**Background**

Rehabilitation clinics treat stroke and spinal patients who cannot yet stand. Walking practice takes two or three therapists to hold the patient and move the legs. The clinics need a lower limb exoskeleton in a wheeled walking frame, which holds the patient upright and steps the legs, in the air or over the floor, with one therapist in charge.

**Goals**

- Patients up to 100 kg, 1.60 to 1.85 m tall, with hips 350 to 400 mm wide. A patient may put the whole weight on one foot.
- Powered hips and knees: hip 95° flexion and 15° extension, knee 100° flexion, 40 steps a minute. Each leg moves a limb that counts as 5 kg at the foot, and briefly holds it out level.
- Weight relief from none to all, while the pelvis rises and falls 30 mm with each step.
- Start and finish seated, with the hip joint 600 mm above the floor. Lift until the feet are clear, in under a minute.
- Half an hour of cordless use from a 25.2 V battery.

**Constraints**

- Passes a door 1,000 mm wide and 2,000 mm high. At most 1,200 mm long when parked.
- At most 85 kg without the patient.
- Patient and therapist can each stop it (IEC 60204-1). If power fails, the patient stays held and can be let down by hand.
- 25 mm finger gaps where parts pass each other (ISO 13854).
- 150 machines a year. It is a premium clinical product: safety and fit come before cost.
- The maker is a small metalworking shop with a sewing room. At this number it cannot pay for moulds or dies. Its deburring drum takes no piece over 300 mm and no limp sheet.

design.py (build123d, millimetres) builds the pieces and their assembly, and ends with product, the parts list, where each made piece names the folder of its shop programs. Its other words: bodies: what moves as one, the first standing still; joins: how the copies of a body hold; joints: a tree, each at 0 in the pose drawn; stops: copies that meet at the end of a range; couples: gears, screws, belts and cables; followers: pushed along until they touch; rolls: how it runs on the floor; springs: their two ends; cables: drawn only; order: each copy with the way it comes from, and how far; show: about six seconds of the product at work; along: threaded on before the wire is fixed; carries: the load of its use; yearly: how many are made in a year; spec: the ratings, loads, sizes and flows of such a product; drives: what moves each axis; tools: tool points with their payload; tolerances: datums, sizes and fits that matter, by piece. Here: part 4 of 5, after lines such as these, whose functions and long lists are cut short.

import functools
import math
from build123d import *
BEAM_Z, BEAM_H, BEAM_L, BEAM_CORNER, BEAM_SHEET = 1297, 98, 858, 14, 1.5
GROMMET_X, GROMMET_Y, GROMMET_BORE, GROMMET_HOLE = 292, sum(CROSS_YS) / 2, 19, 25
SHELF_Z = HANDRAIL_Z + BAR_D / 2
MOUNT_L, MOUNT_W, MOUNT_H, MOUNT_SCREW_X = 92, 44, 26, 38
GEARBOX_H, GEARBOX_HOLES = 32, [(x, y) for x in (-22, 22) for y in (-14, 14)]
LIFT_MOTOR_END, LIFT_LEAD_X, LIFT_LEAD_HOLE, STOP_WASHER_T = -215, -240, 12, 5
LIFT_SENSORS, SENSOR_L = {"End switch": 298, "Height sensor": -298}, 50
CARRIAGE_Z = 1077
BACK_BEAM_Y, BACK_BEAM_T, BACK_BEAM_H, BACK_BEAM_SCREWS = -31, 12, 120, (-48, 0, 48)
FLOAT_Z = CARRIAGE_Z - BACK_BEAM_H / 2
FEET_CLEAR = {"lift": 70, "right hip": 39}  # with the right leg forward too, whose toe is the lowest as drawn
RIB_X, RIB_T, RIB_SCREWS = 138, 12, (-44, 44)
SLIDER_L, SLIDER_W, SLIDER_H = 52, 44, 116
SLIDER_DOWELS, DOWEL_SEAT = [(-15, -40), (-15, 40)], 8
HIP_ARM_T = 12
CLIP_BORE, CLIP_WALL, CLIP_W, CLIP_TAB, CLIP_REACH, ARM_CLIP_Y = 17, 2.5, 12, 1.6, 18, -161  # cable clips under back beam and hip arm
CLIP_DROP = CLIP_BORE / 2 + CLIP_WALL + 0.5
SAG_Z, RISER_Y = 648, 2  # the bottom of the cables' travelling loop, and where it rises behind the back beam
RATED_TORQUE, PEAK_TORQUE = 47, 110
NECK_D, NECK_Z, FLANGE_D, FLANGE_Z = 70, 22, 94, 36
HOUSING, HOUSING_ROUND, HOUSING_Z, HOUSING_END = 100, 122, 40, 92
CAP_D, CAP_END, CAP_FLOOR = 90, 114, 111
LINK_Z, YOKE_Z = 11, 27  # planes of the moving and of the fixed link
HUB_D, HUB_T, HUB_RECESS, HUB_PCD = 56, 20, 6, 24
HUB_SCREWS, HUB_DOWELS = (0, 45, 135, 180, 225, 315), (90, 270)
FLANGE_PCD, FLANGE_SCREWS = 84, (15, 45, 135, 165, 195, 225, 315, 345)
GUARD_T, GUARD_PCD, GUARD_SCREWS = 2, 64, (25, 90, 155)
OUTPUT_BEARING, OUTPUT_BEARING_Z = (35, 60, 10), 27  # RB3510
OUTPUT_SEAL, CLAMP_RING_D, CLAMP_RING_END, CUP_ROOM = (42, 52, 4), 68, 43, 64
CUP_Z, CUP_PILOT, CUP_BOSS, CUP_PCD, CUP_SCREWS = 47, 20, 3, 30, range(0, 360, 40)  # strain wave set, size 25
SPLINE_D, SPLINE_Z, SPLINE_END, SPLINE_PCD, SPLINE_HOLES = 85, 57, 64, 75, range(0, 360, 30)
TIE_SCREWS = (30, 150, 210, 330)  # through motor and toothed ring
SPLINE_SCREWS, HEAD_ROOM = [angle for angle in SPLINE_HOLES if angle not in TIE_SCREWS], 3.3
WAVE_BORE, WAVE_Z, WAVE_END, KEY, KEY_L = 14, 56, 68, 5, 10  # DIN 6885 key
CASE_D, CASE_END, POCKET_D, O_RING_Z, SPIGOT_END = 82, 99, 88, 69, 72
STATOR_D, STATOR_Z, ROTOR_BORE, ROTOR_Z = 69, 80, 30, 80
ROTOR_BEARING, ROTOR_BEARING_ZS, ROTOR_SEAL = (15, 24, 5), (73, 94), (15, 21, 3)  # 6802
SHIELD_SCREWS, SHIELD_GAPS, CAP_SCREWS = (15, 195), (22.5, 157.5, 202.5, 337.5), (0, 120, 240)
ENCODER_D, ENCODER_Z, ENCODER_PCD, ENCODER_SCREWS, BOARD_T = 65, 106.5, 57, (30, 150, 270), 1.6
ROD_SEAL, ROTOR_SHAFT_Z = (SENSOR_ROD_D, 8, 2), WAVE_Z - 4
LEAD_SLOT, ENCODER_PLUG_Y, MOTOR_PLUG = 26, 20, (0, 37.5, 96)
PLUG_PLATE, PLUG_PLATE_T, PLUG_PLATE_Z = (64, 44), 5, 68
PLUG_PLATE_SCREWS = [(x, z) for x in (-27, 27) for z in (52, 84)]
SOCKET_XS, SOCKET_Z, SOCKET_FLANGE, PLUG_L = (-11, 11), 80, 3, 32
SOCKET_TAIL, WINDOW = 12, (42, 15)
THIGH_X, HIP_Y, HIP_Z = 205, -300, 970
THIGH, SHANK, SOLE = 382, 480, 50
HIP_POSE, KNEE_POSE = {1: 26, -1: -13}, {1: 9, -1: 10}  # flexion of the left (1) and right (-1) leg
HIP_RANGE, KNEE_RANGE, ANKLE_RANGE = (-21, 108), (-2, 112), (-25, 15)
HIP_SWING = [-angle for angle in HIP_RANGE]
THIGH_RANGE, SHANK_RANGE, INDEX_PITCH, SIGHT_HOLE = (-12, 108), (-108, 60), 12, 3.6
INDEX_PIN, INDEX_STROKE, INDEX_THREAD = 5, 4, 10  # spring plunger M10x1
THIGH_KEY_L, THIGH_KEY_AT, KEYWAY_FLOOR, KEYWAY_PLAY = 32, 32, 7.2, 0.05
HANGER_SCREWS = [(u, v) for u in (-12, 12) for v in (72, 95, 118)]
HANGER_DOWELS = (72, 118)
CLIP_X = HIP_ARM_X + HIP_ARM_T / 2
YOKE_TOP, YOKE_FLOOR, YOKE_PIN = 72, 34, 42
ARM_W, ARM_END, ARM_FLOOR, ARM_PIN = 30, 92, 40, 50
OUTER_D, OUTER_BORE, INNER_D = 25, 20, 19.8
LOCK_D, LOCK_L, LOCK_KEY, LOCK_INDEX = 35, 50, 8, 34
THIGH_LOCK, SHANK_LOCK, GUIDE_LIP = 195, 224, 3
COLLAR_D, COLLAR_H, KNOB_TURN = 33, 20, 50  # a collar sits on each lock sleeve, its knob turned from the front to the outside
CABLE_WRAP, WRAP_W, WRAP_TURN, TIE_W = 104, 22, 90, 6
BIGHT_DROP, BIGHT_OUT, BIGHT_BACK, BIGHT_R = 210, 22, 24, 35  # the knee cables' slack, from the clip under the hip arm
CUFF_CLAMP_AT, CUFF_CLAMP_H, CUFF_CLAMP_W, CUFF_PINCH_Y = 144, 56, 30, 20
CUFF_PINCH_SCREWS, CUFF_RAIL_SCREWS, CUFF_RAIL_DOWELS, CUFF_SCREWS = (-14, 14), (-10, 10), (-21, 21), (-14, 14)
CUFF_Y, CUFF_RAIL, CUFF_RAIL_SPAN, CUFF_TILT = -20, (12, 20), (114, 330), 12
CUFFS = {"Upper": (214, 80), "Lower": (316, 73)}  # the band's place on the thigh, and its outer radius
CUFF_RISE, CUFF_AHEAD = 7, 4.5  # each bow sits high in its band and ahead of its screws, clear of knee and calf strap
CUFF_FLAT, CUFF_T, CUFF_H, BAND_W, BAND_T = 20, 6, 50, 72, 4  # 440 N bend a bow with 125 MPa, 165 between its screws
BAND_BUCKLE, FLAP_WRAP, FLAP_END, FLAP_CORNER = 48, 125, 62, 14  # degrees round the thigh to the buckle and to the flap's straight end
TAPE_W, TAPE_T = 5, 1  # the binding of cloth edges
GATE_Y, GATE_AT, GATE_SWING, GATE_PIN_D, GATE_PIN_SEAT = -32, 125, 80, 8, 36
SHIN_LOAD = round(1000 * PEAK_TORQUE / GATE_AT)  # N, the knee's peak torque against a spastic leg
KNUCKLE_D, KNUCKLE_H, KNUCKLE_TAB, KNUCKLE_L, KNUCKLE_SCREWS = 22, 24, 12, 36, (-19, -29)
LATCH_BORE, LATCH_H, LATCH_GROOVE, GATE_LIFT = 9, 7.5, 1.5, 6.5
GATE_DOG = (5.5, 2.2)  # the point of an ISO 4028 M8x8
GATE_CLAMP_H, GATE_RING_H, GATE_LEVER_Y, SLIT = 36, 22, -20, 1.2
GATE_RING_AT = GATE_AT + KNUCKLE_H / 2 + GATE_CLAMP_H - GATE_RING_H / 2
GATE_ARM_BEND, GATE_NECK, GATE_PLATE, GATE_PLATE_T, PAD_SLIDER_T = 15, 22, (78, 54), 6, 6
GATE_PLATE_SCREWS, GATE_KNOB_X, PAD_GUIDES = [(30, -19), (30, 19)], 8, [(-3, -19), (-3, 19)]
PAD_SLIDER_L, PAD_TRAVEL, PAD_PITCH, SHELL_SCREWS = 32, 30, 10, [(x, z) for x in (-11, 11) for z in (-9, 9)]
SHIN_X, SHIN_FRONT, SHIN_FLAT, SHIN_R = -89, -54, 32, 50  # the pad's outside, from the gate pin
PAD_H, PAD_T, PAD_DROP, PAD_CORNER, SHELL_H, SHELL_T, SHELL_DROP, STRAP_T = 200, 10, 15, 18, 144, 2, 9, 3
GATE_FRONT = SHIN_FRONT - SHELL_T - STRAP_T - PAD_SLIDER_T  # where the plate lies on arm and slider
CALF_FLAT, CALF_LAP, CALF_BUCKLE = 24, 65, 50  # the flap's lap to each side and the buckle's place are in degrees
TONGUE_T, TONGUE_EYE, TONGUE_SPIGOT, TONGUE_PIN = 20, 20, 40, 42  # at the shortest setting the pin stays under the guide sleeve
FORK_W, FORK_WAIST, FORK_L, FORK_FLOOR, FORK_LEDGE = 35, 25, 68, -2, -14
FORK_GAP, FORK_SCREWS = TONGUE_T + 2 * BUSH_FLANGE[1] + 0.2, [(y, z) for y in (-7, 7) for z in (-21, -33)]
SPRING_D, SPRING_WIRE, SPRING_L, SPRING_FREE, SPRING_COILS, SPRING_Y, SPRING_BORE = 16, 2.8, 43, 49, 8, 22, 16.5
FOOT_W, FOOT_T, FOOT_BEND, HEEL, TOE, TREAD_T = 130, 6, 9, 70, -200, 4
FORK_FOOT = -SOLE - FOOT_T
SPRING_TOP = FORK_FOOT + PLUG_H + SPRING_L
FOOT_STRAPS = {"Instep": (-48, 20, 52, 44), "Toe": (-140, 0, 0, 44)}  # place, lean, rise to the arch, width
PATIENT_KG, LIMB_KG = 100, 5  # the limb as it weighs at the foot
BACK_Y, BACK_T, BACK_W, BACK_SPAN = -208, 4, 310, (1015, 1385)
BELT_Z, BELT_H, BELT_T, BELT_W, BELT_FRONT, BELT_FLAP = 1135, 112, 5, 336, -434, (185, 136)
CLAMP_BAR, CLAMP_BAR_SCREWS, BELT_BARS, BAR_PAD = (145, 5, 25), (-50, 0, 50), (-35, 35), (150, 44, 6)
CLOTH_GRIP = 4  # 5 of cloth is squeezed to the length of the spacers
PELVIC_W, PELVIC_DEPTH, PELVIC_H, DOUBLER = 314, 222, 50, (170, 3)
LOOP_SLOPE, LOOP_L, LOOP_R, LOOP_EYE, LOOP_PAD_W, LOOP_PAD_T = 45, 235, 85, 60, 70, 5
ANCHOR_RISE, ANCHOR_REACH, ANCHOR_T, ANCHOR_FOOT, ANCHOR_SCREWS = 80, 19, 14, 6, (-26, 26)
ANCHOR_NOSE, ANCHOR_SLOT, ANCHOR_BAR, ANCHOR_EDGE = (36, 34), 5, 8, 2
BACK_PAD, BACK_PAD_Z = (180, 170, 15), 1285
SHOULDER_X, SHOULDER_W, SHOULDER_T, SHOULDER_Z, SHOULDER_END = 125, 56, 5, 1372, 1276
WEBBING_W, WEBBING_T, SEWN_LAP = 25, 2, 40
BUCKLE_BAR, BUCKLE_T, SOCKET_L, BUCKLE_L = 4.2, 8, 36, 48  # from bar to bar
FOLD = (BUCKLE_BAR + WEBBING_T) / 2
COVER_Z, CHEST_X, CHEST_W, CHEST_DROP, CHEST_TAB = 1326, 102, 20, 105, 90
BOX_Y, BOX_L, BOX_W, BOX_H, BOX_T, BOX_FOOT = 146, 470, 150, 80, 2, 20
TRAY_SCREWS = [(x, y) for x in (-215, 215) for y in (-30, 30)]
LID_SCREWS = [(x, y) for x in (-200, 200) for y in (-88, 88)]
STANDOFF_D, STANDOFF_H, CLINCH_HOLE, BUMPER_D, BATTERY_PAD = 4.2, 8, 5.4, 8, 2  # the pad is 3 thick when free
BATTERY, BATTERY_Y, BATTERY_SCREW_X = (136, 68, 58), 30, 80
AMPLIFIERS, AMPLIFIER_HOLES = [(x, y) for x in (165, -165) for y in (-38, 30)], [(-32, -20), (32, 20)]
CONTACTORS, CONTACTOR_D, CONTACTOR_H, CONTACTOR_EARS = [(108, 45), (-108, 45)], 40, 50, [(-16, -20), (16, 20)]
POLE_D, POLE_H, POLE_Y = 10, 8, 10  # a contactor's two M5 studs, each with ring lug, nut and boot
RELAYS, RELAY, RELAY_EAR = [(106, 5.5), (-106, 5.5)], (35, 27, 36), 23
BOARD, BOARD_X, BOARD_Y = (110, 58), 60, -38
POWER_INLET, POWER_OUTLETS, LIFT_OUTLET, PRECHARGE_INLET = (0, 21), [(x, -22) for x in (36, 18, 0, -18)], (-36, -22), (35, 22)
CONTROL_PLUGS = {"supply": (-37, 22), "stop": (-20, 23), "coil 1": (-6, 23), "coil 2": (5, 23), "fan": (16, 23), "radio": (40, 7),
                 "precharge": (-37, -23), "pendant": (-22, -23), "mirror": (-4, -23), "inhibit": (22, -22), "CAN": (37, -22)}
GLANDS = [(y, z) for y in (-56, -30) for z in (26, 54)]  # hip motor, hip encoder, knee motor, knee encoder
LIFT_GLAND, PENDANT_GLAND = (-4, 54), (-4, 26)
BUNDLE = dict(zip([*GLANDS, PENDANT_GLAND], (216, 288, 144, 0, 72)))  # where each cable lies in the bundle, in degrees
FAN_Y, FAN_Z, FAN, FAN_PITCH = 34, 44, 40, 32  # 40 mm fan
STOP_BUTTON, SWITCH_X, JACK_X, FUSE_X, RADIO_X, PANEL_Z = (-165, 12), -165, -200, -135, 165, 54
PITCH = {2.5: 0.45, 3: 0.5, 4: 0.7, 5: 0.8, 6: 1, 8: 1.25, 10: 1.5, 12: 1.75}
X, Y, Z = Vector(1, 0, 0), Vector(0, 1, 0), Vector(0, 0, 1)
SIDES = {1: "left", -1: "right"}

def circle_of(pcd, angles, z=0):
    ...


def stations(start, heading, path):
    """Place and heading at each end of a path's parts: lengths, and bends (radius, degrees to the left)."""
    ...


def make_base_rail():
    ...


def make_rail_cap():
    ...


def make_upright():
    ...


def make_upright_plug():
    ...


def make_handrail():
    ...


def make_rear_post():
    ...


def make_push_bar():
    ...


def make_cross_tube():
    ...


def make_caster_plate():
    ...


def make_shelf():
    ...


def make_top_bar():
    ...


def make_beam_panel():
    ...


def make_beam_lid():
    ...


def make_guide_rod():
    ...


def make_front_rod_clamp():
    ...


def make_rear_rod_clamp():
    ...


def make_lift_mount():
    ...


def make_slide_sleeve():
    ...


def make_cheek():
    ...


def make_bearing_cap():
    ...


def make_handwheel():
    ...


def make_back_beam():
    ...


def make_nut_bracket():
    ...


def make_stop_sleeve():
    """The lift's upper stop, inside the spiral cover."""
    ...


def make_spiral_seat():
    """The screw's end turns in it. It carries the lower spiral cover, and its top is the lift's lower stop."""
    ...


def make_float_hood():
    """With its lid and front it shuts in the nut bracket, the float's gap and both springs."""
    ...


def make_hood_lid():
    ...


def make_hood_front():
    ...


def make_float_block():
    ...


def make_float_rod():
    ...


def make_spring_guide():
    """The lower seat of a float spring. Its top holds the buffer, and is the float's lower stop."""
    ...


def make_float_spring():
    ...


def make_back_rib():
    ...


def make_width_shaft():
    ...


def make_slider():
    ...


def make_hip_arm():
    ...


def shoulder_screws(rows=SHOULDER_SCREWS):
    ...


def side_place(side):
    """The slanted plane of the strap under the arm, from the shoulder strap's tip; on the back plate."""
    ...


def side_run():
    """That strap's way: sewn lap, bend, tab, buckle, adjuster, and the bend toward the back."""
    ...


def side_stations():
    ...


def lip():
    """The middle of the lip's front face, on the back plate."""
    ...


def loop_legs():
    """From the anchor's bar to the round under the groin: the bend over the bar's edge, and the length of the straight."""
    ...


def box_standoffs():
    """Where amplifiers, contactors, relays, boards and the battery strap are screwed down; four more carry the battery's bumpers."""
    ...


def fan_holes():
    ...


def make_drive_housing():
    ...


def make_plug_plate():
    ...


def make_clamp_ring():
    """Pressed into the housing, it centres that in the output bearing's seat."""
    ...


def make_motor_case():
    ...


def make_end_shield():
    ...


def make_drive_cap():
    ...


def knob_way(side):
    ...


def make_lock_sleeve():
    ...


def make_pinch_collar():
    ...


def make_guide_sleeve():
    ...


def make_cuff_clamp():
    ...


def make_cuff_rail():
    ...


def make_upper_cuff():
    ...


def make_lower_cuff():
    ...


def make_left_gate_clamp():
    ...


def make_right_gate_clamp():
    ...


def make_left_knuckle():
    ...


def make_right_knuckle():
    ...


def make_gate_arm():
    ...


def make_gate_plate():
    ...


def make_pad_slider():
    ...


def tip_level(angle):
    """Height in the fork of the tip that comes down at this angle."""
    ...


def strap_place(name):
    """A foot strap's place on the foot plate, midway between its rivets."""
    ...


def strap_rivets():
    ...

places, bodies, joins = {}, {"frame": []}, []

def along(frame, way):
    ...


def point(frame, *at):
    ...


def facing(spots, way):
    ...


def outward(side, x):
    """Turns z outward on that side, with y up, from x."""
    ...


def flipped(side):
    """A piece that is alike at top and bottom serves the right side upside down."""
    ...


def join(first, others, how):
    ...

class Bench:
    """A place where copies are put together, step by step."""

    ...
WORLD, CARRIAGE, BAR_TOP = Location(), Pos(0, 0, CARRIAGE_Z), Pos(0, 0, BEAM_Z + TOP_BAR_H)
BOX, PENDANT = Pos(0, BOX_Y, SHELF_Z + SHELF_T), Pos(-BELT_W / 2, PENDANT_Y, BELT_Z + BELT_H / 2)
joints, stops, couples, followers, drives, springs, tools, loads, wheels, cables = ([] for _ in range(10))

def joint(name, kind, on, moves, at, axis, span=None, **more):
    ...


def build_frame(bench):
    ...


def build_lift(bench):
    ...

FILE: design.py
def build_motor(name, frame, body, rotor):
    """Frameless motor with its bearings and wave generator."""
    bench, shaft_bench, (front, rear) = Bench(f"{name} motor"), Bench(f"{name} rotor"), ROTOR_BEARING_ZS
    case = bench.put("Motor case", body, frame)
    bench.put("O-ring", body, frame * Pos(0, 0, O_RING_Z), -Z, 15)
    join(case, bench.put("Rotor seal", body, frame * Pos(0, 0, WAVE_END + 1.5), Z), "press")
    stator = bench.put("Stator", body, frame, Z)
    join(case, stator, "glue")
    shaft = shaft_bench.put("Rotor shaft", rotor, frame)
    join(shaft, shaft_bench.put("Rod seal", rotor, frame * Pos(0, 0, ROTOR_SHAFT_Z), -Z), "press")
    magnets = shaft_bench.put("Rotor", rotor, frame * Pos(0, 0, ROTOR_Z), Z)
    for z, way in ((front, -Z), (rear, Z)):
        join(shaft, shaft_bench.put(("Rotor bearing outer", "Rotor bearing inner"), (body, rotor), frame * Pos(0, 0, z), way)[1], "press")
    bench.take(shaft_bench, along(frame, Z), 60)
    bench.put("Rotor shim", body, frame * Pos(0, 0, rear + ROTOR_BEARING[2]), Z)
    bench.put("End shield", body, frame, Z)
    bench.screws("Screw M3x16", body, frame, circle_of(SPLINE_PCD, SHIELD_SCREWS, ENCODER_Z), Z)
    join(shaft, [magnets, bench.put("Ring magnet", rotor, frame, Z)], "glue")
    bench.put("Key", rotor, frame * Pos(WAVE_BORE / 2 - 3, 0, (WAVE_Z + WAVE_END) / 2))
    bench.steps[-1]["path"] = [along(frame, X * 3.5), along(frame, Z * -25)]
    wave = bench.put("Wave generator", rotor, frame, -Z)
    bench.put("Retaining clip", rotor, frame * Pos(0, 0, WAVE_Z - 1.2), -X, 20)
    return bench, [stator, magnets], wave


def drive_sockets(lift=0):
    return facing([(x, HOUSING / 2 + PLUG_PLATE_T + lift, SOCKET_Z) for x in SOCKET_XS], Y)


def close_drive(bench, name, side, body, frame, stator):
    """The sockets are set and wired on the loose plate; their leads pass the window and plug into stator and board under the cap."""
    panel, cap = Bench(f"{name} plug plate"), frame * Rot(0, 0, 60 * side - 60)
    bench.put("Encoder board", body, frame * Pos(0, 0, ENCODER_Z + BOARD_T) * Rot(0, 180, 0), -Z)
    bench.screws("Screw M2.5x6", body, frame, circle_of(ENCODER_PCD, ENCODER_SCREWS, ENCODER_Z + BOARD_T), Z)
    panel.put("Plug plate", body, frame * Pos(0, HOUSING / 2, 0))
    sockets = [panel.put("Drive socket", body, frame * place, Z) for place in drive_sockets()]
    bench.take(panel, along(frame, Y), 40)
    bench.screws("Button screw M3x10", body, frame, [(x, HOUSING / 2 + PLUG_PLATE_T, z) for x, z in PLUG_PLATE_SCREWS], Y)
    join(stator, bench.put("Motor plug", body, frame * Pos(MOTOR_PLUG), Z), "press")
    bench.put("Drive cap", body, cap, Z)
    bench.screws("Countersunk screw M3x8", body, cap, circle_of(SPLINE_PCD, CAP_SCREWS, CAP_END), Z)
    return sockets


def plug_in(bench, body, frame, sockets):
    for pair in zip(sockets, bench.put("Drive plug", body, frame, Y, 20, drive_sockets(SOCKET_FLANGE))):
        join(*pair, "press")  # a push-pull latch


def build_drive(name, side, carrier, link, moved, body, moving, axis, swing, span, **first):
    """A powered joint. link and moved: the frames of the fixed and the moving link at the joint, in the moving link's plane.
    The cup is meshed in the toothed ring in plain sight; the wave generator goes in last, turned by hand at the ring magnet."""
    frame, output, rotor = link * outward(side, -LINK_Z), moved * outward(side, -LINK_Z), f"{name} rotor"
    bench, head = Bench(name), Bench(f"{name} housing")
    neck_copy = bench.put(carrier, body, frame)
    join(neck_copy, bench.put("Output seal", body, frame * Pos(0, 0, OUTPUT_BEARING_Z - OUTPUT_SEAL[2]), Z), "press")
    rings = bench.put(("Output bearing outer", "Output bearing inner"), (body, moving), frame * Pos(0, 0, OUTPUT_BEARING_Z), Z)
    bench.put("Outer shim", body, frame * Pos(0, 0, OUTPUT_BEARING_Z + OUTPUT_BEARING[2]), Z)
    shaft = bench.put("Output shaft", moving, output, Z)
    bench.put("Seal sleeve", moving, output, -Z)
    bench.put("Inner shim", moving, output * Pos(0, 0, LINK_Z + HUB_T / 2), -Z)
    web = LINK_Z - HUB_T / 2 + HUB_RECESS
    join(shaft, [rings[1], *bench.put("Dowel 5x16", moving, output, -Z, at=facing(circle_of(HUB_PCD, HUB_DOWELS, web), Z))], "press")
    join(head.put("Drive housing", body, frame), head.put("Clamp ring", body, frame, -Z), "press")
    head.put("Circular spline", body, frame, Z, 50)
    head.screws("Screw M3x16", body, frame, circle_of(SPLINE_PCD, SPLINE_SCREWS, SPLINE_END), Z)
    bench.take(head, along(frame, Z), 40)  # the flange and the toothed ring's faces take liquid gasket
    bench.screws("Screw M4x12", body, frame, circle_of(FLANGE_PCD, FLANGE_SCREWS, FLANGE_Z), -Z)
    arm = bench.put("Link arm", moving, moved, X * -side)
    bench.screws("Screw M5x16", moving, output, circle_of(HUB_PCD, HUB_SCREWS, web), -Z)
    guard = frame * Rot(0, 0, side * sum(swing) / 2)
    bench.put("Joint guard", body, guard, -Z)
    bench.screws("Button screw M3x8", body, guard, circle_of(GUARD_PCD, GUARD_SCREWS, -GUARD_T), -Z)
    cup = bench.put("Flexspline", moving, output, Z, 60)
    bench.screws("Screw M5x10", moving, output, circle_of(CUP_PCD, CUP_SCREWS, CUP_Z + CUP_BOSS), Z)
    sensor = bench.put("Sensor rod", moving, output, Z, 70)
    motor_bench, motor, wave = build_motor(name, frame, body, rotor)
    bench.take(motor_bench, along(frame, Z), 70)
    bench.screws("Screw M3x55", body, frame, circle_of(SPLINE_PCD, TIE_SCREWS, ENCODER_Z), Z)
    join(sensor, [shaft, bench.put("Joint magnet", moving, output, Z)], "glue")
    sockets = close_drive(bench, name, side, body, frame, motor[0])
    joint(name, "hinge", body, moving, link.position, axis, span, **first)
    joint(rotor, "hinge", body, rotor, point(frame, 0, 0, ROTOR_Z), axis)
    couples.append({"follows": rotor, "drive": name, "ratio": -100, "between": [wave, cup], "unit": True})
    stops.extend({"joint": name, "at": end, "between": [arm, neck_copy]} for end in span)
    drives.append({"joint": name, "by": motor, "rated": RATED_TORQUE, "peak": PEAK_TORQUE, "speed": 132})
    return bench, neck_copy, arm, frame, sockets


def fit_outer_tube(bench, side, name, body, link, arm):
    tube = bench.put(name, body, link, -Z, 70)
    join(tube, arm, "glue")
    join(arm, bench.put("Spring pin 4x30", body, link, X * -side, at=facing([(-ARM_W / 2, 0, -ARM_PIN)], X)), "press")
    return tube


def fit_sleeves(bench, side, body, sleeve, tube, keyed=False):
    """Collar and guide sleeve are bonded on the outer tube. Between them the lock sleeve is bonded too, or lies dry over the keys."""
    frames = {"Pinch collar": sleeve * Rot(0, 0, side * KNOB_TURN), "Lock sleeve": sleeve, "Guide sleeve": sleeve * Pos(0, 0, -LOCK_L)}
    collar, lock, guide = (bench.put(name, body, frame, -Z, 190) for name, frame in frames.items())
    join(tube, [collar, guide] + [lock] * (not keyed), "glue")
    return lock


def fit_set_screw(bench, name, body, sleeve, lock, head):
    screw, = bench.put(name, body, sleeve, -X, 20, facing([(-head, 0, -LOCK_KEY)], -X))
    join(screw, lock, "glue")  # thread locker
    return screw


def lock_telescope(bench, name, side, body, moving, sleeve, inner, key, span):
    """The key stops twist and ends the travel. The sprung pin snaps through both tubes and carries the load; the knob takes out the play."""
    index, pinch = f"{name} index", f"{name} pinch"
    seat, knob = (0, LOCK_D / 2, -LOCK_INDEX), knob_way(side) * (INNER_D / 2 + 10) + Z * (COLLAR_H / 2)
    plunger = bench.put(("Index plunger", "Index pin"), (body, index), sleeve, Y, 20, facing([seat], Y))
    bench.put("Pinch screw", pinch, sleeve, knob_way(side), 20, facing([knob], knob_way(side)))
    joint(index, "slide", body, index, point(sleeve, *seat), along(sleeve, Y), (0, INDEX_STROKE), holds_by=plunger)
    joint(pinch, "screw", body, pinch, point(sleeve, *knob), along(sleeve, knob_way(side)), (0, 360), pitch=PITCH[5])
    joint(f"{name} length", "slide", body, moving, sleeve.position, along(sleeve, -Z), span,
          after={index: INDEX_STROKE, pinch: 360, **FEET_CLEAR}, holds_by=[plunger[1], inner])
    stops.extend({"joint": f"{name} length", "at": end, "between": [inner, key]} for end in span)


def fit_cuffs(bench, side, body, thigh, clamp):
    thick = CUFF_RAIL[0]
    rail = thigh * Pos(-side * (CUFF_CLAMP_W + thick) / 2, CUFF_Y, 0)
    dowels = facing([(side * (thick / 2 + DOWEL_SEAT), 0, z - CUFF_CLAMP_AT) for z in CUFF_RAIL_DOWELS], X * -side)
    join(clamp, bench.put("Dowel 5x16", body, rail, X * -side, at=dowels), "press")
    bench.put("Cuff rail", body, rail, X * -side)
    bench.screws("Button screw M6x25", body, rail, [(-side * thick / 2, 0, z - CUFF_CLAMP_AT) for z in CUFF_RAIL_SCREWS], X * -side)
    for name, (at, radius) in CUFFS.items():
        bow = rail * Pos(-side * thick / 2, 0, CUFF_RISE - at) * Rot(CUFF_TILT, 0, 0) * Pos(0, -CUFF_AHEAD, 0) * flipped(side)
        cuff = bow * Pos(0, 0, -side * CUFF_RISE)
        shell = bench.put(f"{name} cuff", body, bow, -X)
        bench.screws("Button screw M6x16", body, bow, [(-CUFF_T, CUFF_AHEAD, z) for z in CUFF_SCREWS], -X)
        band = bench.wrap(f"{name} band", body, cuff)
        join(band, shell, "glue")
        flap = bench.wrap(f"{name} band flap", body, cuff)  # sewn at its root only, hook and loop beyond
        join(flap, [band, bench.wrap(f"{name} binding", body, cuff)], "sew")
        loop = cuff * Pos(-CUFF_T - radius, -CUFF_FLAT / 2, 0) * Rot(0, 0, BAND_BUCKLE) * Pos((BAND_T - STRAP_T) / 2 - radius, 0, 0) * Rot(90, 0, 90)
        join(band, bench.string("Band buckle", body, loop, band), "sew")
        loads.append({"on": shell, "newtons": SHIN_LOAD / 2, "way": along(bow, Y), "at": point(bow, -CUFF_T - radius, CUFF_FLAT / 2 + radius, 0)})


def fit_shin_pad(bench, side, body, gate):
    """The pad slides inward behind the gate plate; the knob holds it in one of four holes."""
    moving, lock = f"{SIDES[side]} shin pad", f"{SIDES[side]} pad knob"
    pad, shin = Bench(moving), gate * Pos(side * SHIN_X, SHIN_FRONT, 0)
    front = gate * flipped(side) * Pos(SHIN_X, GATE_FRONT, 0)
    plate = bench.put("Gate plate", body, front, -Y)
    bench.screws("Button screw M5x12", body, front, [(x, -GATE_PLATE_T, z) for x, z in GATE_PLATE_SCREWS], -Y)
    slider = pad.put("Pad slider", moving, front)
    strap = pad.put("Shin strap", moving, shin, Y)
    join(strap, [pad.wrap("Strap binding", moving, shin * Pos(0, 0, edge * (BAND_W - TAPE_W) / 2)) for edge in SIDES], "sew")
    pad.put("Shell spacer", moving, shin, Y, 10, facing([(x, -SHELL_T, z) for x, z in SHELL_SCREWS], -Y))
    shell = pad.put("Shin shell", moving, shin, Z, 140)
    pad.screws("Button screw M3x10", moving, shin, [(x, 0, z) for x, z in SHELL_SCREWS], Y)
    cushion = pad.put("Shin pad", moving, shin, Z, 200)
    join(shell, cushion, "glue")
    join(cushion, [pad.wrap("Pad binding", moving, shin * Pos(0, 0, -PAD_DROP) * flipped(half) * Pos(0, 0, PAD_DROP)) for half in SIDES], "glue")  # hot-melt tape
    calf = shin * flipped(side) * Pos(0, SHIN_R + CALF_FLAT, 0)
    join(strap, pad.put("Shin strap flap", moving, calf, Y), "sew")  # sewn at its root only, hook and loop beyond
    loop = calf * Pos(-SHIN_FLAT / 2, 0, 0) * Rot(0, 0, CALF_BUCKLE) * Pos(0, SHIN_R + SHELL_T + STRAP_T, 0) * Rot(0, 90, 0)
    join(strap, pad.string("Band buckle", moving, loop, strap), "sew")
    bench.take(pad, along(gate, Y), 100)
    guide, _ = bench.put("Guide screw", moving, front, -Y, 20, facing([(x, 0, z) for x, z in PAD_GUIDES], -Y))
    seat = (GATE_KNOB_X, -GATE_PLATE_T, 0)
    knob, = bench.put("Gate knob", lock, front, -Y, at=facing([seat], -Y))
    joint(moving, "slide", body, moving, front.position, along(front, -X), (0, PAD_TRAVEL), after={lock: 15 * 360}, holds_by=[knob, plate])
    joint(lock, "screw", moving, lock, point(front, *seat), along(front, -Y), (0, 15 * 360), pitch=PITCH[4], comes_out=True)
    stops.extend({"joint": moving, "at": end, "between": [guide, plate]} for end in (0, PAD_TRAVEL))
    loads.append({"on": slider, "newtons": SHIN_LOAD, "way": along(gate, -Y), "at": shin.position})


def fit_gate(bench, side, body, shank, tube, post):
    """Shut, the knuckle sits over the clamp's two dogs. With the lever slack it is lifted off them and swung forward."""
    hand, gate = SIDES[side], shank * Pos(0, GATE_Y, -GATE_AT)
    moving, foot = f"{hand} gate", gate * Pos(0, 0, -KNUCKLE_H / 2 - GATE_CLAMP_H)
    hinge, leaf = Bench(f"{hand} gate hinge"), Bench(moving)
    knuckle = hinge.put(f"{hand.title()} knuckle", moving, gate)
    pin = hinge.put("Gate pin", moving, gate, Z, 80)
    join(knuckle, hinge.put("Dowel 3x20", moving, gate, X, at=facing([(-10, 0, 0)], X)), "press")
    bench.take(hinge, along(shank, -Z), 60)
    clamp = bench.put(f"{hand.title()} gate clamp", body, foot, -Z, 220)
    lever = foot * Pos(0, GATE_LEVER_Y - GATE_Y, GATE_RING_H / 2) * outward(side, KNUCKLE_D / 2) * Rot(0, 0, -90 * side)
    for way in (X, -X):
        head = way * (OUTER_D / 2 + 8.05 - GATE_DOG[1]) - Z * GATE_RING_AT
        join(clamp, bench.put("Locating screw", body, shank, way, 20, facing([head], way)), "glue")  # thread locker
    bench.put("Clamp lever", body, lever, Z)
    join(clamp, tube, "clamp")
    leaf.put("Gate arm", moving, gate * flipped(side))
    fit_shin_pad(leaf, side, moving, gate)
    bench.take(leaf, along(shank, X * -side), 60)
    bench.screws("Button screw M5x20", moving, gate, [(side * KNUCKLE_TAB / 2, y, 0) for y in KNUCKLE_SCREWS], X * side)
    joint(moving, "turn-slide", body, moving, gate.position, along(shank, Z), range={"slide": [0, GATE_LIFT], "turn": sorted((0, side * GATE_SWING))},
          after={f"{moving}.slide": GATE_LIFT}, holds_by=[clamp, pin])
    stops.extend({"joint": f"{moving}.turn", "at": end, "between": [knuckle, clamp]} for end in (0, side * GATE_SWING))
    stops.extend({"joint": f"{moving}.slide", "at": end, "between": pair} for end, pair in ((0, [knuckle, clamp]), (GATE_LIFT, [pin, post])))


def build_fork(hand, ankle, tongue):
    """The ankle's fork, with a preloaded spring and tappet behind the pin and ahead of it."""
    bench, foot = Bench(f"{hand} fork"), f"{hand} foot"
    fork = bench.put("Ankle fork", foot, ankle)
    for end, y, angle in zip(("rear", "front"), (SPRING_Y, -SPRING_Y), ANKLE_RANGE):
        name, bore = f"{hand} {end} tappet", ankle * Pos(0, y, 0)
        seat = bore * Pos(0, 0, SPRING_TOP - SPRING_L)
        tappet = bench.put("Ankle tappet", name, bore, -Z, 70)
        springs.append({"copy": bench.put("Ankle spring", foot, seat, -Z, 60), "from": [foot, seat.position], "to": [name, point(seat, 0, 0, SPRING_L)]})
        bench.put("Spring plug", foot, bore, -Z, 20, facing([(0, 0, FORK_FOOT)], -Z))
        joint(name, "slide", foot, name, bore.position, along(ankle, -Z), (0, tip_level(0) - tip_level(angle)))
        stops.append({"joint": name, "at": 0, "between": [tappet, fork]})
        followers.append({"joint": name, "between": [tappet, tongue], "toward": -1})
    return bench, fork


def build_foot(side, ankle, shank):
    """Inner shank tube, sprung ankle and foot plate."""
    hand = SIDES[side]
    bench, sole, body, foot = Bench(f"{hand} foot"), Bench(f"{hand} sole"), f"{hand} lower shank", f"{hand} foot"
    inner = bench.put("Shank inner tube", body, shank)
    tongue = bench.put("Ankle tongue", body, ankle, -Z, 60)
    join(tongue, inner, "glue")
    join(tongue, bench.put("Spring pin 4x20", body, ankle, X, at=facing([(-10, 0, TONGUE_PIN)], X)), "press")
    for way in (X, -X):
        join(tongue, bench.put("Ankle bush", body, ankle, way, at=facing([way * (TONGUE_T / 2)], way)), "press")
    fork_bench, fork = build_fork(hand, ankle, tongue)
    bench.take(fork_bench, along(ankle, -Z), 50)
    bench.put("Ankle bolt", foot, ankle * outward(-side, FORK_W / 2), Z, 60)
    bench.put("Lock nut M8", foot, ankle * outward(side, FORK_W / 2), Z)
    middle = ankle * Pos(-side * (FORK_WAIST + FOOT_W) / 2, 0, 0)
    plate = sole.put("Foot plate", foot, middle)
    join(plate, sole.put("Tread", foot, middle * Pos(0, 0, FORK_FOOT - TREAD_T), -Z), "glue")
    straps = {}
    for name, (_, _, rise, _) in FOOT_STRAPS.items():
        place = middle * strap_place(name) * Rot(0, 0, 90 - 90 * side)
        straps[name] = [sole.put(f"{name} {layer}", foot, place, Z) for layer in ("strap", "flap")]
        join(straps[name][1], sole.wrap("Foot binding", foot, place * Pos(0, 0, max(rise, 4))), "sew")
    for edge in SIDES:
        sole.put("Rivet", foot, middle, X * edge, 20, facing([spot + X * (edge * FOOT_W / 2) for spot in strap_rivets()], X * edge))
    join(sole.put("Heel strap", foot, middle * Pos(0, 0, -1), Y, 140), straps["Instep"], "sew")
    bench.take(sole, along(ankle, -Z), 160)
    bench.screws("Button screw M6x25", foot, ankle, [(-side * (FORK_WAIST / 2 + FOOT_T), y, z) for y, z in FORK_SCREWS], X * -side)
    joint(f"{hand} ankle", "hinge", body, foot, ankle.position, -X, ANKLE_RANGE, after=FEET_CLEAR, holds_by="load")  # the step bends it, and the springs bring it level
    stops.extend({"joint": f"{hand} ankle", "at": end, "between": [fork, tongue]} for end in ANKLE_RANGE)
    tools.append({"on": plate, "at": point(middle, 0, 0, -SOLE), "payload_kg": LIMB_KG})
    for y, share in ((0, 1), (FOOT_STRAPS["Toe"][0], 0.5)):  # the whole weight under the ankle, half on the ball of the foot
        loads.append({"on": plate, "newtons": 10 * PATIENT_KG * share, "way": along(ankle, -Z), "at": point(middle, 0, y, -SOLE)})
    return bench, inner

def build_leg(main, side):
    hand = SIDES[side]
    pelvis, upper, lower, calf = (f"{hand} {part}" for part in ("hip", "thigh", "lower thigh", "shank"))
    hip = Pos(side * THIGH_X, HIP_Y, HIP_Z)
    thigh = hip * Rot(-HIP_POSE[side], 0, 0)
    knee = thigh * Pos(side * (LINK_Z - YOKE_Z), 0, -THIGH)
    shank = knee * Rot(KNEE_POSE[side], 0, 0)
    bench, hanger, arm, hip_housing, hip_sockets = build_drive(f"{hand} hip", side, f"{hand.title()} hip hanger", hip, thigh, pelvis, upper,
                                                               -X, HIP_SWING, [end - HIP_POSE[side] for end in HIP_RANGE])
    tube = fit_outer_tube(bench, side, "Thigh tube", upper, thigh, arm)
    clamp = thigh * Pos(0, 0, -CUFF_CLAMP_AT) * flipped(side)
    cuff_clamp = bench.put("Cuff clamp", upper, clamp, Z * -side, 200)
    join(cuff_clamp, tube, "clamp")
    bench.screws("Screw M6x20", upper, clamp, [(CUFF_CLAMP_W / 2 - 6, CUFF_PINCH_Y, z) for z in CUFF_PINCH_SCREWS], X)
    thigh_lock, shank_lock = thigh * Pos(0, 0, -THIGH_LOCK), shank * Pos(0, 0, -SHANK_LOCK)
    inner = bench.put("Thigh inner tube", lower, thigh, -Z, 260)
    keys = [bench.put("Thigh key", upper, thigh_lock * Rot(0, 0, turn) * Pos(KEYWAY_FLOOR + KEYWAY_PLAY, 0, -THIGH_KEY_AT), X, 10) for turn in (0, 180)]
    lock = fit_sleeves(bench, side, upper, thigh_lock, tube, keyed=True)
    fit_set_screw(bench, "Sleeve screw", upper, thigh_lock, lock, OUTER_D / 2 + 6.5)

    forward = {pelvis: max(HIP_POSE.values()) - HIP_POSE[side]}  # the heel clears the shelf only with the thigh forward
    knee_bench, yoke, arm, knee_housing, knee_sockets = build_drive(f"{hand} knee", side, f"{hand.title()} knee yoke", knee, shank, lower, calf,
                                                                    X, KNEE_RANGE, [end - KNEE_POSE[side] for end in KNEE_RANGE], after=forward)
    shank_tube = fit_outer_tube(knee_bench, side, "Shank tube", calf, shank, arm)
    fit_gate(knee_bench, side, calf, shank, shank_tube, arm)
    lock = fit_sleeves(knee_bench, side, calf, shank_lock, shank_tube)
    foot_bench, shank_inner = build_foot(side, shank * Pos(0, 0, -SHANK), shank)
    knee_bench.take(foot_bench, along(shank, -Z), 180)
    dog = fit_set_screw(knee_bench, "Dog screw", calf, shank_lock, lock, LOCK_D / 2)
    lock_telescope(knee_bench, f"{hand} shank", side, calf, f"{hand} lower shank", shank_lock, shank_inner, dog, SHANK_RANGE)
    bench.take(knee_bench, along(thigh, -Z), 60)
    join(yoke, inner, "glue")
    join(yoke, bench.put("Spring pin 4x26", lower, thigh, Y, at=facing([(0, YOKE_Z - HOUSING_Z, YOKE_PIN - THIGH)], Y)), "press")
    lock_telescope(bench, f"{hand} thigh", side, upper, lower, thigh_lock, inner, keys[0], THIGH_RANGE)
    fit_cuffs(bench, side, upper, thigh, cuff_clamp)
    join(bench.wrap("Cable wrap", upper, thigh * Pos(0, 0, -CABLE_WRAP) * Rot(0, 0, -side * WRAP_TURN)), tube, "tie")
    join(bench.wrap("Yoke tie", lower, thigh * Pos(0, 0, YOKE_TOP - THIGH - TIE_W)), yoke, "tie")
    seat = hip * Rot(0, 0, 90 - 90 * side) * Pos(NECK_Z - LINK_Z, 0, ANCHOR_RISE)
    bench.put("Loop anchor", pelvis, seat, -X)
    bench.screws("Button screw M6x16", pelvis, seat, [(-ANCHOR_FOOT, 0, z) for z in ANCHOR_SCREWS], -X)
    main.take(bench, -Y, 600)
    join(hanger, main.put("Dowel 6x20", pelvis, hip_housing, Z, at=[Pos(0, v, FLANGE_Z - DOWEL_SEAT) for v in HANGER_DOWELS]), "press")
    main.screws("Bright screw M6x25", pelvis, hip_housing, [(u, v, FLANGE_Z + HIP_ARM_T) for u, v in HANGER_SCREWS], Z)
    for body, y, z in (("carriage", BACK_BEAM_Y, FLOAT_Z), (pelvis, ARM_CLIP_Y, CARRIAGE_Z - SLIDER_H / 2)):
        under = Pos(side * CLIP_X, y, z) * Rot(0, 0, 90 - 90 * side)
        main.put("Cable clip", body, under, -Z)
        main.screws("Button screw M5x10", body, under, [(0, 0, -CLIP_TAB)], -Z)
    plug_in(main, pelvis, hip_housing, hip_sockets)
    plug_in(main, lower, knee_housing, knee_sockets)
    return hip_housing, thigh, knee_housing


def bar_place(start, heading, path):
    """The bar that webbing is folded round, to the right, at the end of a path."""
    at, way = stations(start, heading, path)[-1]
    return Location(Plane(at + way.cross(Z) * FOLD, x_dir=way))


def fit_buckle(bench, name, body, bar, held, pulled, hows=("linked", "linked")):
    """The socket hangs on one webbing; the other is wound round the bar of the plug's adjuster."""
    join(held, bench.string(f"{name} buckle", body, bar, held), hows[0])
    join(pulled, bench.string(f"{name} buckle plug", body, bar * Pos(BUCKLE_L, 0) * Rot(0, 0, 180), pulled), hows[1])


def fit_leg_loop(bench, side, anchor, seat):
    """It carries half the patient from the hip hanger, and moves with that when the width is set."""
    body = f"{SIDES[side]} hip"
    slope = seat * Pos(-ANCHOR_REACH, 0, 0) * Rot(0, -LOOP_SLOPE, 0) * Rot(90 + 90 * side, 0, 0)
    loop = bench.wrap("Leg loop", body, slope)
    join(loop, anchor, "linked")
    join(loop, bench.wrap("Loop pad", body, slope), "sew")
    flat = ANCHOR_T - 2 * ANCHOR_EDGE
    fit_buckle(bench, "Loop", body, slope * bar_place((WEBBING_T / 2, flat / 2), 90, [loop_legs()[0], LOOP_EYE]), loop, loop)


def fit_shoulder(bench, side, strap, plate):
    """Like a rucksack's, the strap goes on under the arm to the back plate, through a buckle that opens and adjusts."""
    tip, front = Pos(0, BACK_Y, BELT_Z) * side_place(side), Pos(side * SHOULDER_X, BELT_FRONT, COVER_Z)
    band = bench.put("Shoulder band", "carriage", front, (3 * Z - Y).normalized())
    name, end, drop, how = ("Chest strap", "Chest buckle", CHEST_DROP, "tie") if side > 0 else ("Chest tab", "Chest buckle plug", CHEST_TAB, "sew")
    root = Pos(side * CHEST_X, BELT_FRONT, SHOULDER_Z)
    chest = bench.put(name, "carriage", root, -Y)
    join(chest, bench.string(end, "carriage", root * Pos(0, -WEBBING_T / 2 - FOLD, -drop) * Rot(0, 90, 0), chest), how)
    join(bench.put("Strap cover", "carriage", front, -Y), [band, chest], "sew")
    tab, webbing = bench.put("Shoulder tab", "carriage", tip, -Y), bench.wrap("Shoulder webbing", "carriage", tip)
    join(strap, [band, chest, tab], "sew")
    join(webbing, plate, "linked")
    fit_buckle(bench, "Strap", "carriage", tip * bar_place(side_stations()[0], 0, side_run()[:3]), tab, webbing, ("sew", "tie"))


def build_harness(main):
    """The leg loops carry the patient; the belts and shoulder straps keep pelvis and trunk upright."""
    bench, back = Bench("harness"), Pos(0, BACK_Y, BELT_Z)
    pelvis = back * lip()
    plate = bench.put("Back plate", "carriage", back)
    join(plate, bench.put("Back pad", "carriage", Pos(0, BACK_Y, BACK_PAD_Z), -Y), "glue")
    belt = bench.put("Torso belt", "carriage", back, -Y)
    straps = bench.put("Shoulder strap", "carriage", WORLD, -Y, at=[Pos(side * SHOULDER_X, BACK_Y, SHOULDER_Z) for side in SIDES])
    girdle = bench.put("Pelvic belt", "carriage", pelvis, -Y)
    join(girdle, bench.put("Belt doubler", "carriage", pelvis * Pos(0, -WEBBING_T, 0), -Y), "sew")
    fit_buckle(bench, "Pelvic", "carriage", pelvis * Pos(-BUCKLE_L / 2, WEBBING_T / 2 - PELVIC_DEPTH - FOLD), girdle, girdle)
    for frame in (pelvis, *(back * Pos(0, 0, z) for z in BELT_BARS)):
        face = -CLOTH_GRIP - CLAMP_BAR[1]
        bench.put("Strap spacer", "carriage", frame, -Y, 10, facing([(x, 0, 0) for x in CLAMP_BAR_SCREWS], -Y))
        bar = bench.put("Clamp bar", "carriage", frame * Pos(0, face + CLAMP_BAR[1] / 2, 0), -Y)
        bench.screws("Countersunk screw M5x20", "carriage", frame, [(x, face, 0) for x in CLAMP_BAR_SCREWS], -Y)
        bench.put("Lock nut M5", "carriage", frame, Y, 15, facing([(x, BACK_T, 0) for x in CLAMP_BAR_SCREWS], Y))
        join(bar, bench.put("Bar pad", "carriage", frame * Pos(0, face, 0), -Y), "glue")
    spots = shoulder_screws()
    bench.put("Strap spacer", "carriage", back, -Y, 10, facing([(x, 0, z) for x, z in spots], -Y))
    bench.put("Strap washer", "carriage", back, -Y, 10, facing([(x, -CLOTH_GRIP, z) for x, z in spots], -Y))
    bench.screws("Button screw M5x20", "carriage", back, [(x, -CLOTH_GRIP - 1.2, z) for x, z in spots], -Y)
    bench.put("Lock nut M5", "carriage", back, Y, 15, facing([(x, BACK_T, z) for x, z in spots], Y))
    join(belt, bench.put("Belt flap", "carriage", Pos(0, BELT_FRONT, BELT_Z), -Y), "sew")  # hook and loop on one side
    join(bench.put("Stop pendant", "carriage", PENDANT, Z, 60), belt, "clamp")
    for side, strap in zip(SIDES, straps):
        join(belt, bench.wrap("Belt binding", "carriage", back * flipped(side)), "sew")
        fit_shoulder(bench, side, strap, plate)
    tools.append({"on": plate, "at": (0, HIP_Y, BELT_Z), "payload_kg": PATIENT_KG - 2 * LIMB_KG})
    main.take(bench, -Y, 300)
    main.screws("Button screw M6x16", "carriage", CARRIAGE, [(side * RIB_X, BACK_Y, z) for side in SIDES for z in RIB_SCREWS], -Y)
    for k, (side, seat) in enumerate(zip(SIDES, places["Loop anchor"]), 1):
        fit_leg_loop(main, side, f"Loop anchor-{k}", seat)


def build_box(main):
    bench, lid, spots = Bench("control box"), Bench("box lid"), box_standoffs()
    tray = bench.put("Box tray", "frame", BOX)
    standoffs = bench.put("Standoff", "frame", BOX, -Z, 15, [Pos(spot) for group in spots.values() for spot in group])
    join(tray, standoffs, "press")
    for pair in zip(standoffs[-4:], bench.put("Battery bumper", "frame", BOX, Z, 15, [Pos(*spot, BOX_T) for spot in spots["stop"]])):
        join(*pair, "press")
    for side in SIDES:
        end, holes_here = BOX * Pos(side * BOX_L / 2, 0, 0), GLANDS + [LIFT_GLAND, PENDANT_GLAND] * (side < 0)
        bench.put("Cable gland", "frame", end, X * side, 20, facing([(0, y, z) for y, z in holes_here], X * side))
        bench.put("Gland nut", "frame", end, X * -side, 12, facing([(-side * BOX_T, y, z) for y, z in holes_here], X * -side))
    fan = BOX * Pos(0, FAN_Y, FAN_Z) * outward(1, BOX_T - BOX_L / 2)
    bench.put("Fan", "frame", fan, Z, 15)
    bench.screws("Button screw M3x10", "frame", fan, [(u, v, -BOX_T) for u, v in fan_holes()], -Z)
    deck = BOX * Pos(0, 0, STANDOFF_H)
    bench.put("Servo amplifier", "frame", deck, Z, 80, [Pos(spot) for spot in AMPLIFIERS])
    bench.put("Contactor", "frame", deck, Z, 80, [Pos(spot) for spot in CONTACTORS])
    bench.put("Braking relay", "frame", deck, Z, 80, [Pos(spot) * Rot(0, 0, 90 - 90 * side) for spot, side in zip(RELAYS, SIDES)])
    bench.put("Power board", "frame", deck * Pos(BOARD_X, BOARD_Y), Z, 80)
    bench.put("Control board", "frame", deck * Pos(-BOARD_X, BOARD_Y), Z, 80)
    pack = BOX * Pos(0, BATTERY_Y, BOX_T)
    join(bench.put("Battery", "frame", pack, Z, 80), bench.put("Battery pad", "frame", pack * Pos(0, 0, BATTERY[2]), Z), "glue")
    bench.put("Battery strap", "frame", deck * Pos(0, BATTERY_Y), Z, 80)
    for group, thick in (("amplifier", 3), ("contactor", 3), ("relay", 3), ("board", BOARD_T), ("battery", BOX_T)):
        bench.screws("Screw M3x8", "frame", deck, [(x, y, thick) for x, y in spots[group]], Z)
    main.take(bench, Y, 260)
    main.screws("Button screw M4x6", "frame", BOX, [(x, y, BOX_T) for x, y in TRAY_SCREWS], Z)
    lid.put("Box lid", "frame", BOX)
    lid.put("Stop button", "frame", BOX * Pos(*STOP_BUTTON, BOX_H), Z, 50)
    lid.put("Button nut", "frame", BOX * Pos(*STOP_BUTTON, BOX_H - BOX_T - 5), -Z, 50)
    for name, x in (("Main switch", SWITCH_X), ("Fuse holder", FUSE_X), ("Charging socket", JACK_X), ("Radio", RADIO_X)):
        lid.put(name, "frame", BOX, Y, at=facing([(x, BOX_W / 2, PANEL_Z)], Y))
        lid.put("Panel nut", "frame", BOX, -Y, at=facing([(x, BOX_W / 2 - BOX_T, PANEL_Z)], -Y))
    main.take(lid, Z, 100)
    main.screws("Button screw M4x6", "frame", BOX, [(x, y, BOX_T) for x, y in LID_SCREWS], Z)


def on(body, frame, at, way):
    """A point of a cable, and its heading there."""
    return [body, point(frame, *at), along(frame, Vector(way).normalized())]


def cable(d, *through):
    cables.append({"d": d, "finish": "black rubber", "through": list(through)})


def travelling(side, gland):
    """From a gland down through the shelf, in a hanging loop behind all that moves, and up to the clip under the back beam.
    The loop is long enough for the whole stroke. Also gives the cable's place in the bundle."""
    y, z = gland
    (u, v, _), = circle_of(CLIP_BORE - 6.4, [BUNDLE[gland]])
    out, back, under = side * (GROMMET_X + u), side * (CLIP_X - CLIP_REACH + u), FLOAT_Z - CLIP_DROP - v
    return [*(on("frame", BOX, (side * (BOX_L / 2 + x), y, z), X * side) for x in (-8, 24)),
            *(on("frame", WORLD, (out, GROMMET_Y + v, SHELF_Z + rise), -Z) for rise in (5, -50)),
            on("frame", WORLD, ((out + back) / 2, (GROMMET_Y + RISER_Y) / 2 + 10, SAG_Z - v), (back - out, RISER_Y - GROMMET_Y, 0)),
            *(on("carriage", WORLD, (back, RISER_Y - v, FLOAT_Z - drop), Z) for drop in (90, 40)),
            *(on("carriage", WORLD, (back, BACK_BEAM_Y + face * CLIP_W / 2, under), -Y) for face in (1, -1))], u, v


def wire_leg(side, hip, thigh, knee):
    """A motor cable and an encoder cable from the box to each drive, and their leads inside it."""
    hand = SIDES[side]
    pelvis, upper, lower = (f"{hand} {part}" for part in ("hip", "thigh", "lower thigh"))
    plug_end, socket_end = HOUSING / 2 + PLUG_PLATE_T + SOCKET_FLANGE + PLUG_L, HOUSING / 2 + PLUG_PLATE_T - SOCKET_TAIL
    for k, (y, z) in enumerate(GLANDS):
        to_knee, encoder = divmod(k, 2)
        x, amplifier = SOCKET_XS[encoder], AMPLIFIERS[(side < 0) * 2 + to_knee]
        cable(5 - 2 * encoder, on("frame", BOX, (amplifier[0] + side * 27, amplifier[1] - 18 + 8 * encoder, STANDOFF_H + 12), X * side),
              on("frame", BOX, (side * (BOX_L / 2 - 8), y, z), X * side))
        start, u, v = travelling(side, (y, z))
        clip = Pos(side * (CLIP_X - CLIP_REACH + u), ARM_CLIP_Y, CARRIAGE_Z - SLIDER_H / 2 - CLIP_DROP - v)
        start += [on(pelvis, clip, (0, 60, -22), -Y), *(on(pelvis, clip, (0, face * CLIP_W / 2, 0), -Y) for face in (1, -1))]  # it sags, for the width
        if to_knee:  # a bight behind the hip gives the thigh its swing, and feeds the wrap when the thigh is set longer
            eye = thigh * Rot(0, 0, -side * WRAP_TURN) * Pos(0, 18.2 + 6.2 * encoder, 0)
            cable(6 - encoder, *start, on(pelvis, clip, (0, -34, -28), -Z), on(pelvis, clip, (side * BIGHT_OUT, BIGHT_BACK, BIGHT_R - BIGHT_DROP), -Z),
                  on(pelvis, clip, (side * BIGHT_OUT, BIGHT_BACK - BIGHT_R, -BIGHT_DROP), -Y),
                  on(upper, eye, (-side * 22, 0, 36 - CABLE_WRAP), X * side),
                  on(upper, eye, (0, 0, 14 - CABLE_WRAP), -Z), on(upper, eye, (0, 0, -14 - CABLE_WRAP), -Z), on(upper, eye, (-side * 14, 4, -THIGH_LOCK), -Z),
                  on(lower, knee, (x, plug_end, SOCKET_Z), -Y))
        else:
            apex = side * 36  # they pass under the hip arm, rise behind the drive and arch over into its plugs
            cable(6 - encoder, *start, on(pelvis, hip, (2.4 * apex - x, 42, 54), (-side * 0.8, 0, 1)), on(pelvis, hip, (2 * apex - x, plug_end, SOCKET_Z), Y),
                  on(pelvis, hip, (apex, plug_end + abs(apex - x), SOCKET_Z), X * -side), on(pelvis, hip, (x, plug_end, SOCKET_Z), -Y))
    for body, housing in ((pelvis, hip), (lower, knee)):
        _, y, z = MOTOR_PLUG
        tails = [on(body, housing, (x, socket_end, SOCKET_Z), (0, -1, 1)) for x in SOCKET_XS]
        cable(4.5, tails[0], on(body, housing, (-9.5, y, HOUSING_END), Z), on(body, housing, (-6, y, z + 7), (1, 0, 2)))  # 3 x 1.5 mm2 and a pair
        cable(2, tails[1], on(body, housing, (9.5, y, z), Z), on(body, housing, (5, ENCODER_PLUG_Y + 2, ENCODER_Z - 1.5), -Y))


def wire_box():
    """The wiring inside the control box, and the cables to the lift and to the patient's stop button."""
    def lead(d, *through):
        cable(d, *(on("frame", BOX, at, way) for at, way in through))

    def board(side, plug, across=0):
        return side * BOARD_X + plug[0] + across, BOARD_Y + plug[1], STANDOFF_H + BOARD_T + 1

    def control(name, across=0):
        return board(-1, CONTROL_PLUGS[name], across)

    def contactor(k, x, y):
        return CONTACTORS[k][0] + x, CONTACTORS[k][1] + y, BOX_T + CONTACTOR_H + POLE_H / 2

    def tail(k, x, z):
        """Where the leads of coil and mirror contact leave the can, toward the front."""
        return CONTACTORS[k][0] + x, CONTACTORS[k][1] - math.sqrt(CONTACTOR_D ** 2 / 4 - x ** 2), z

    def amplifier(k, x, y):
        return AMPLIFIERS[k][0] + x, AMPLIFIERS[k][1] + y, STANDOFF_H + 18

    def relay(k, x, y):
        return RELAYS[k][0] + x, RELAYS[k][1] + y, BOX_T + RELAY[2]
    end, front, panel, under = -BATTERY[0] / 2, BATTERY_Y - BATTERY[1] / 2, BOX_W / 2, PANEL_Z - 5.5
    inlet = contactor(1, POLE_D / 2, POLE_Y)
    lead(4.5, ((end, inlet[1], 52), -X), (inlet, -X))  # 6 mm2: battery, both contactors, power board and back
    lead(4.5, (contactor(1, POLE_D / 2, -POLE_Y), X), ((-72, 36, 69), X), ((72, 54, 69), X), (contactor(0, -POLE_D / 2, POLE_Y), X))
    lead(4.5, (contactor(0, 0, -POLE_Y - POLE_D / 2), -Y), ((84, 2, 58), (-1, -0.8, 0)), (board(1, POWER_INLET, 3.6), -Z))
    lead(4.5, ((56, front, 40), -Y), (board(1, POWER_INLET, -3.6), -Z))
    for k, plug in enumerate(POWER_OUTLETS):  # twin 2.5 mm2
        run = [((x, -64 + 6 * (k - 2), 56 - 8 * (k - 2)), -X) for x in (-5, -110)] * (k > 1)
        lead(5, (board(1, plug), Z), *run, (amplifier(k, 15 if k > 1 else -15, -15), -Z))
    for k, side in enumerate(SIDES):  # each leg's relay: its coil beside a contactor's, its contacts across the phases of hip and knee
        lead(2.5, (tail(k, 0, 49), -Y), (relay(k, 0, 7), -Z))  # twin
        for motor, way in enumerate((1, -1)):
            lead(4, (amplifier(2 * k + motor, -side * 14, way * 14), Z), ((side * 134, RELAYS[k][1] - way * 12, 54), (-side, way * 0.4, 0)),
                 (relay(k, side * 8, -way * 5), -Z))  # three cores
    lead(2, ((end, 8, 50), -X), ((FUSE_X, panel - 32, PANEL_Z), Y))  # logic supply
    lead(2, ((FUSE_X - 5.5, panel - 20, PANEL_Z), -X), ((SWITCH_X + 5.5, panel - 20, PANEL_Z), -X))
    lead(2, ((SWITCH_X, panel - 20, under), -Z), ((-130, 20, 34), (0.2, -1, 0)), ((-124, -14, 32), (1, -0.6, 0)), (control("supply", -2), -Z))
    lead(2, ((end, 4, 36), -X), (control("supply", 2), -Z))
    lead(2, ((JACK_X + 2, panel - 18, PANEL_Z), -Y), ((-165, 38, 70), X), ((FUSE_X, panel - 20, PANEL_Z + 5.5), -Z))  # charging, through the fuse
    lead(2, ((JACK_X - 2, panel - 18, PANEL_Z), -Y), ((-165, 30, 68), X), ((end, 2, 54), X))
    for k in range(2):
        lead(2.5, (control("stop", 5 * k - 2.5), Z), ((-104, -14, 46 + 5 * k), (-1, 0.2, 0)),
             ((STOP_BUTTON[0] + 10, STOP_BUTTON[1], BOX_H - 32 + 8 * k), -X))  # twin
        lead(2.5, (control(f"coil {k + 1}"), Z), *([((-20, -12, 50), X), ((70, -7, 49), (1, 0.2, 0))] if k else [((-86, -2, 46), (-1, 0.8, 0.3))]),
             (tail(1 - k, 4 - 8 * k, 49), Y))  # twin
        lead(1.5, (control("fan", 2.5 * k - 1.25), Z), ((-105, -16 + 2 * k, 36), -X), ((-150, -6 + 2 * k, 36), -X),
             ((BOX_T + 10 - BOX_L / 2, FAN_Y - 19, FAN_Z - 8 + 2 * k), -X))
    lead(2.5, ((JACK_X, panel - 14, under), -Z), ((-165, 28, 32), (1, -0.6, 0)), ((-100, -42, 38), (1, -0.5, 0)), (control("inhibit"), -Z))  # twin
    lead(3, (control("radio"), Z), ((60, -30, 64), X), ((RADIO_X, panel - 22, PANEL_Z), Y))  # four cores
    lead(3, (control("CAN"), Z), ((30, -68, 36), X), (amplifier(0, 0, -18), -Z))
    for first, second in ((0, 1), (3, 2)):
        lead(3, (amplifier(first, 0, 10 if first == 0 else -18), Z), (amplifier(second, 0, -10), -Z))
    lead(3, (amplifier(1, 0, 5), Z), ((100, 0, 72), -X), ((-100, -4, 72), -X), (amplifier(3, 22, -22), -Z))
    lead(2.5, (control("precharge"), Z), ((-60, -46, 44), (1, 0.3, 0)), ((60, -26, 48), X), (board(1, PRECHARGE_INLET), -Z))  # twin
    lead(2.5, (control("mirror", -2.5), Z), ((-88, -20, 42), (-0.5, 1, 0)), (tail(1, 6, 43), Y))  # twin
    lead(2.5, (control("mirror", 2.5), Z), ((20, -20, 58), (1, 0.2, 0)), ((88, -10, 44), (1, 1, 0)), (tail(0, -6, 43), Y))  # twin

    y, z = LIFT_GLAND
    motor_z = MOUNT_H + GEARBOX_H / 2
    lead(3, (amplifier(2, -10, 10), Z), ((8 - BOX_L / 2, y, z), -X))  # the CAN pair of the lift's cable
    cable(6, on("frame", BOX, board(1, LIFT_OUTLET), Z), on("frame", BOX, (-20, -48, 66), -X), on("frame", BOX, (-160, -20, z + 8), (-1, 0.4, 0)),
          *(on("frame", BOX, (x - BOX_L / 2, y, z), -X) for x in (8, -24)), on("frame", BOX, (-50 - BOX_L / 2, y, z + 35), Z),
          on("frame", WORLD, (LIFT_LEAD_X, 70, CARRIAGE_Z + 50), (0, -0.3, 1)), on("frame", WORLD, (LIFT_LEAD_X, 0, BEAM_Z - 10), Z),
          on("frame", BAR_TOP, (LIFT_LEAD_X, 0, 10), Z), on("frame", BAR_TOP, (LIFT_MOTOR_END, 0, motor_z), X))
    for x in LIFT_SENSORS.values():
        toward = X * math.copysign(1, LIFT_MOTOR_END - x)
        end = (LIFT_MOTOR_END, 10, motor_z + 8) if x < 0 else (29, 10, motor_z)
        cable(3, on("frame", WORLD, (x, 0, BEAM_Z + SENSOR_L), Z), on("frame", BAR_TOP, (x + 24 * toward.X, 0, motor_z), toward), on("frame", BAR_TOP, end, toward))
    y, z = PENDANT_GLAND
    lead(5, (control("pendant"), Z), ((-118, -30, 42), (-1, 1, 0)), ((-170, y, z + 6), -X), ((8 - BOX_L / 2, y, z), -X))
    lane = Pos(-BELT_W / 2 - 8, ARM_CLIP_Y, FLOAT_Z)  # between back plate and hip arm
    cable(5, *travelling(-1, PENDANT_GLAND)[0], on("carriage", lane, (12, 10, -24), -Y), on("carriage", lane, (4, -28, 30), Z),
          on("carriage", PENDANT, (-16, 80, -30), -Y), on("carriage", PENDANT, (-16, 18, -30), -Y))  # four cores


shop = Bench()
build_frame(shop)
build_lift(shop)
build_box(shop)
for leg in SIDES:
    wire_leg(leg, *build_leg(shop, leg))
build_harness(shop)
wire_box()

if __name__ == "__main__":
    assembly = Compound(children=[
        *[at * make_base_rail() for at in places["Base rail"]],  # Base rail
        *[at * make_rail_cap() for at in places["Rail cap"]],  # Rail cap
        *[at * make_upright() for at in places["Upright"]],  # Upright
        *[at * make_upright_plug() for at in places["Upright plug"]],  # Upright plug
        *[at * make_handrail() for at in places["Handrail"]],  # Handrail
        *[at * make_rear_post() for at in places["Rear post"]],  # Rear post
        *[at * make_push_bar() for at in places["Push bar"]],  # Push bar
        *[at * make_cross_tube() for at in places["Cross tube"]],  # Cross tube
        *[at * make_caster_plate() for at in places["Caster plate"]],  # Caster plate
        *[at * make_shelf() for at in places["Shelf"]],  # Shelf
        *[at * make_top_bar() for at in places["Top bar"]],  # Top bar
        *[at * make_lift_mount() for at in places["Lift mount"]],  # Lift mount
        *[at * make_nut_bracket() for at in places["Nut bracket"]],  # Nut bracket
        *[at * make_stop_sleeve() for at in places["Stop sleeve"]],  # Stop sleeve
        *[at * make_spiral_seat() for at in places["Spiral seat"]],  # Spiral seat
        *[at * make_float_hood() for at in places["Float hood"]],  # Float hood
        *[at * make_hood_lid() for at in places["Hood lid"]],  # Hood lid
        *[at * make_hood_front() for at in places["Hood front"]],  # Hood front
        *[at * make_float_block() for at in places["Float block"]],  # Float block
        *[at * make_float_rod() for at in places["Float rod"]],  # Float rod
        *[at * make_spring_guide() for at in places["Spring guide"]],  # Spring guide
        *[at * make_float_spring() for at in places["Float spring"]],  # Float spring
        *[at * make_drive_cap() for at in places["Drive cap"]],  # Drive cap
        *[at * make_motor_case() for at in places["Motor case"]],  # Motor case
        *[at * make_end_shield() for at in places["End shield"]],  # End shield
        *[at * make_clamp_ring() for at in places["Clamp ring"]],  # Clamp ring
        *[at * make_beam_panel() for at in places["Beam panel"]],  # Beam panel
        *[at * make_beam_lid() for at in places["Beam lid"]],  # Beam lid
        *[at * make_upper_cuff() for at in places["Upper cuff"]],  # Upper cuff
        *[at * make_lower_cuff() for at in places["Lower cuff"]],  # Lower cuff
        *[at * make_gate_arm() for at in places["Gate arm"]],  # Gate arm
        *[at * make_gate_plate() for at in places["Gate plate"]],  # Gate plate
        *[at * make_pad_slider() for at in places["Pad slider"]],  # Pad slider
        *[at * make_guide_rod() for at in places["Guide rod"]],  # Guide rod
        *[at * make_width_shaft() for at in places["Width shaft"]],  # Width shaft
        *[at * make_front_rod_clamp() for at in places["Front rod clamp"]],  # Front rod clamp
        *[at * make_rear_rod_clamp() for at in places["Rear rod clamp"]],  # Rear rod clamp
        *[at * make_handwheel() for at in places["Handwheel"]],  # Handwheel
        *[at * make_drive_housing() for at in places["Drive housing"]],  # Drive housing
        *[at * make_lock_sleeve() for at in places["Lock sleeve"]],  # Lock sleeve
        *[at * make_guide_sleeve() for at in places["Guide sleeve"]],  # Guide sleeve
        *[at * make_pinch_collar() for at in places["Pinch collar"]],  # Pinch collar
        *[at * make_cuff_clamp() for at in places["Cuff clamp"]],  # Cuff clamp
        *[at * make_cuff_rail() for at in places["Cuff rail"]],  # Cuff rail
        *[at * make_left_gate_clamp() for at in places["Left gate clamp"]],  # Left gate clamp
        *[at * make_right_gate_clamp() for at in places["Right gate clamp"]],  # Right gate clamp
        *[at * make_left_knuckle() for at in places["Left knuckle"]],  # Left knuckle
        *[at * make_right_knuckle() for at in places["Right knuckle"]],  # Right knuckle
        *[at * make_slide_sleeve() for at in places["Slide sleeve"]],  # Slide sleeve
        *[at * make_cheek() for at in places["Cheek"]],  # Cheek
        *[at * make_bearing_cap() for at in places["Bearing cap"]],  # Bearing cap
        *[at * make_back_beam() for at in places["Back beam"]],  # Back beam
        *[at * make_back_rib() for at in places["Back rib"]],  # Back rib
        *[at * make_slider() for at in places["Slider"]],  # Slider
        *[at * make_plug_plate() for at in places["Plug plate"]],  # Plug plate
        *[at * make_hip_arm() for at in places["Hip arm"]],  # Hip arm
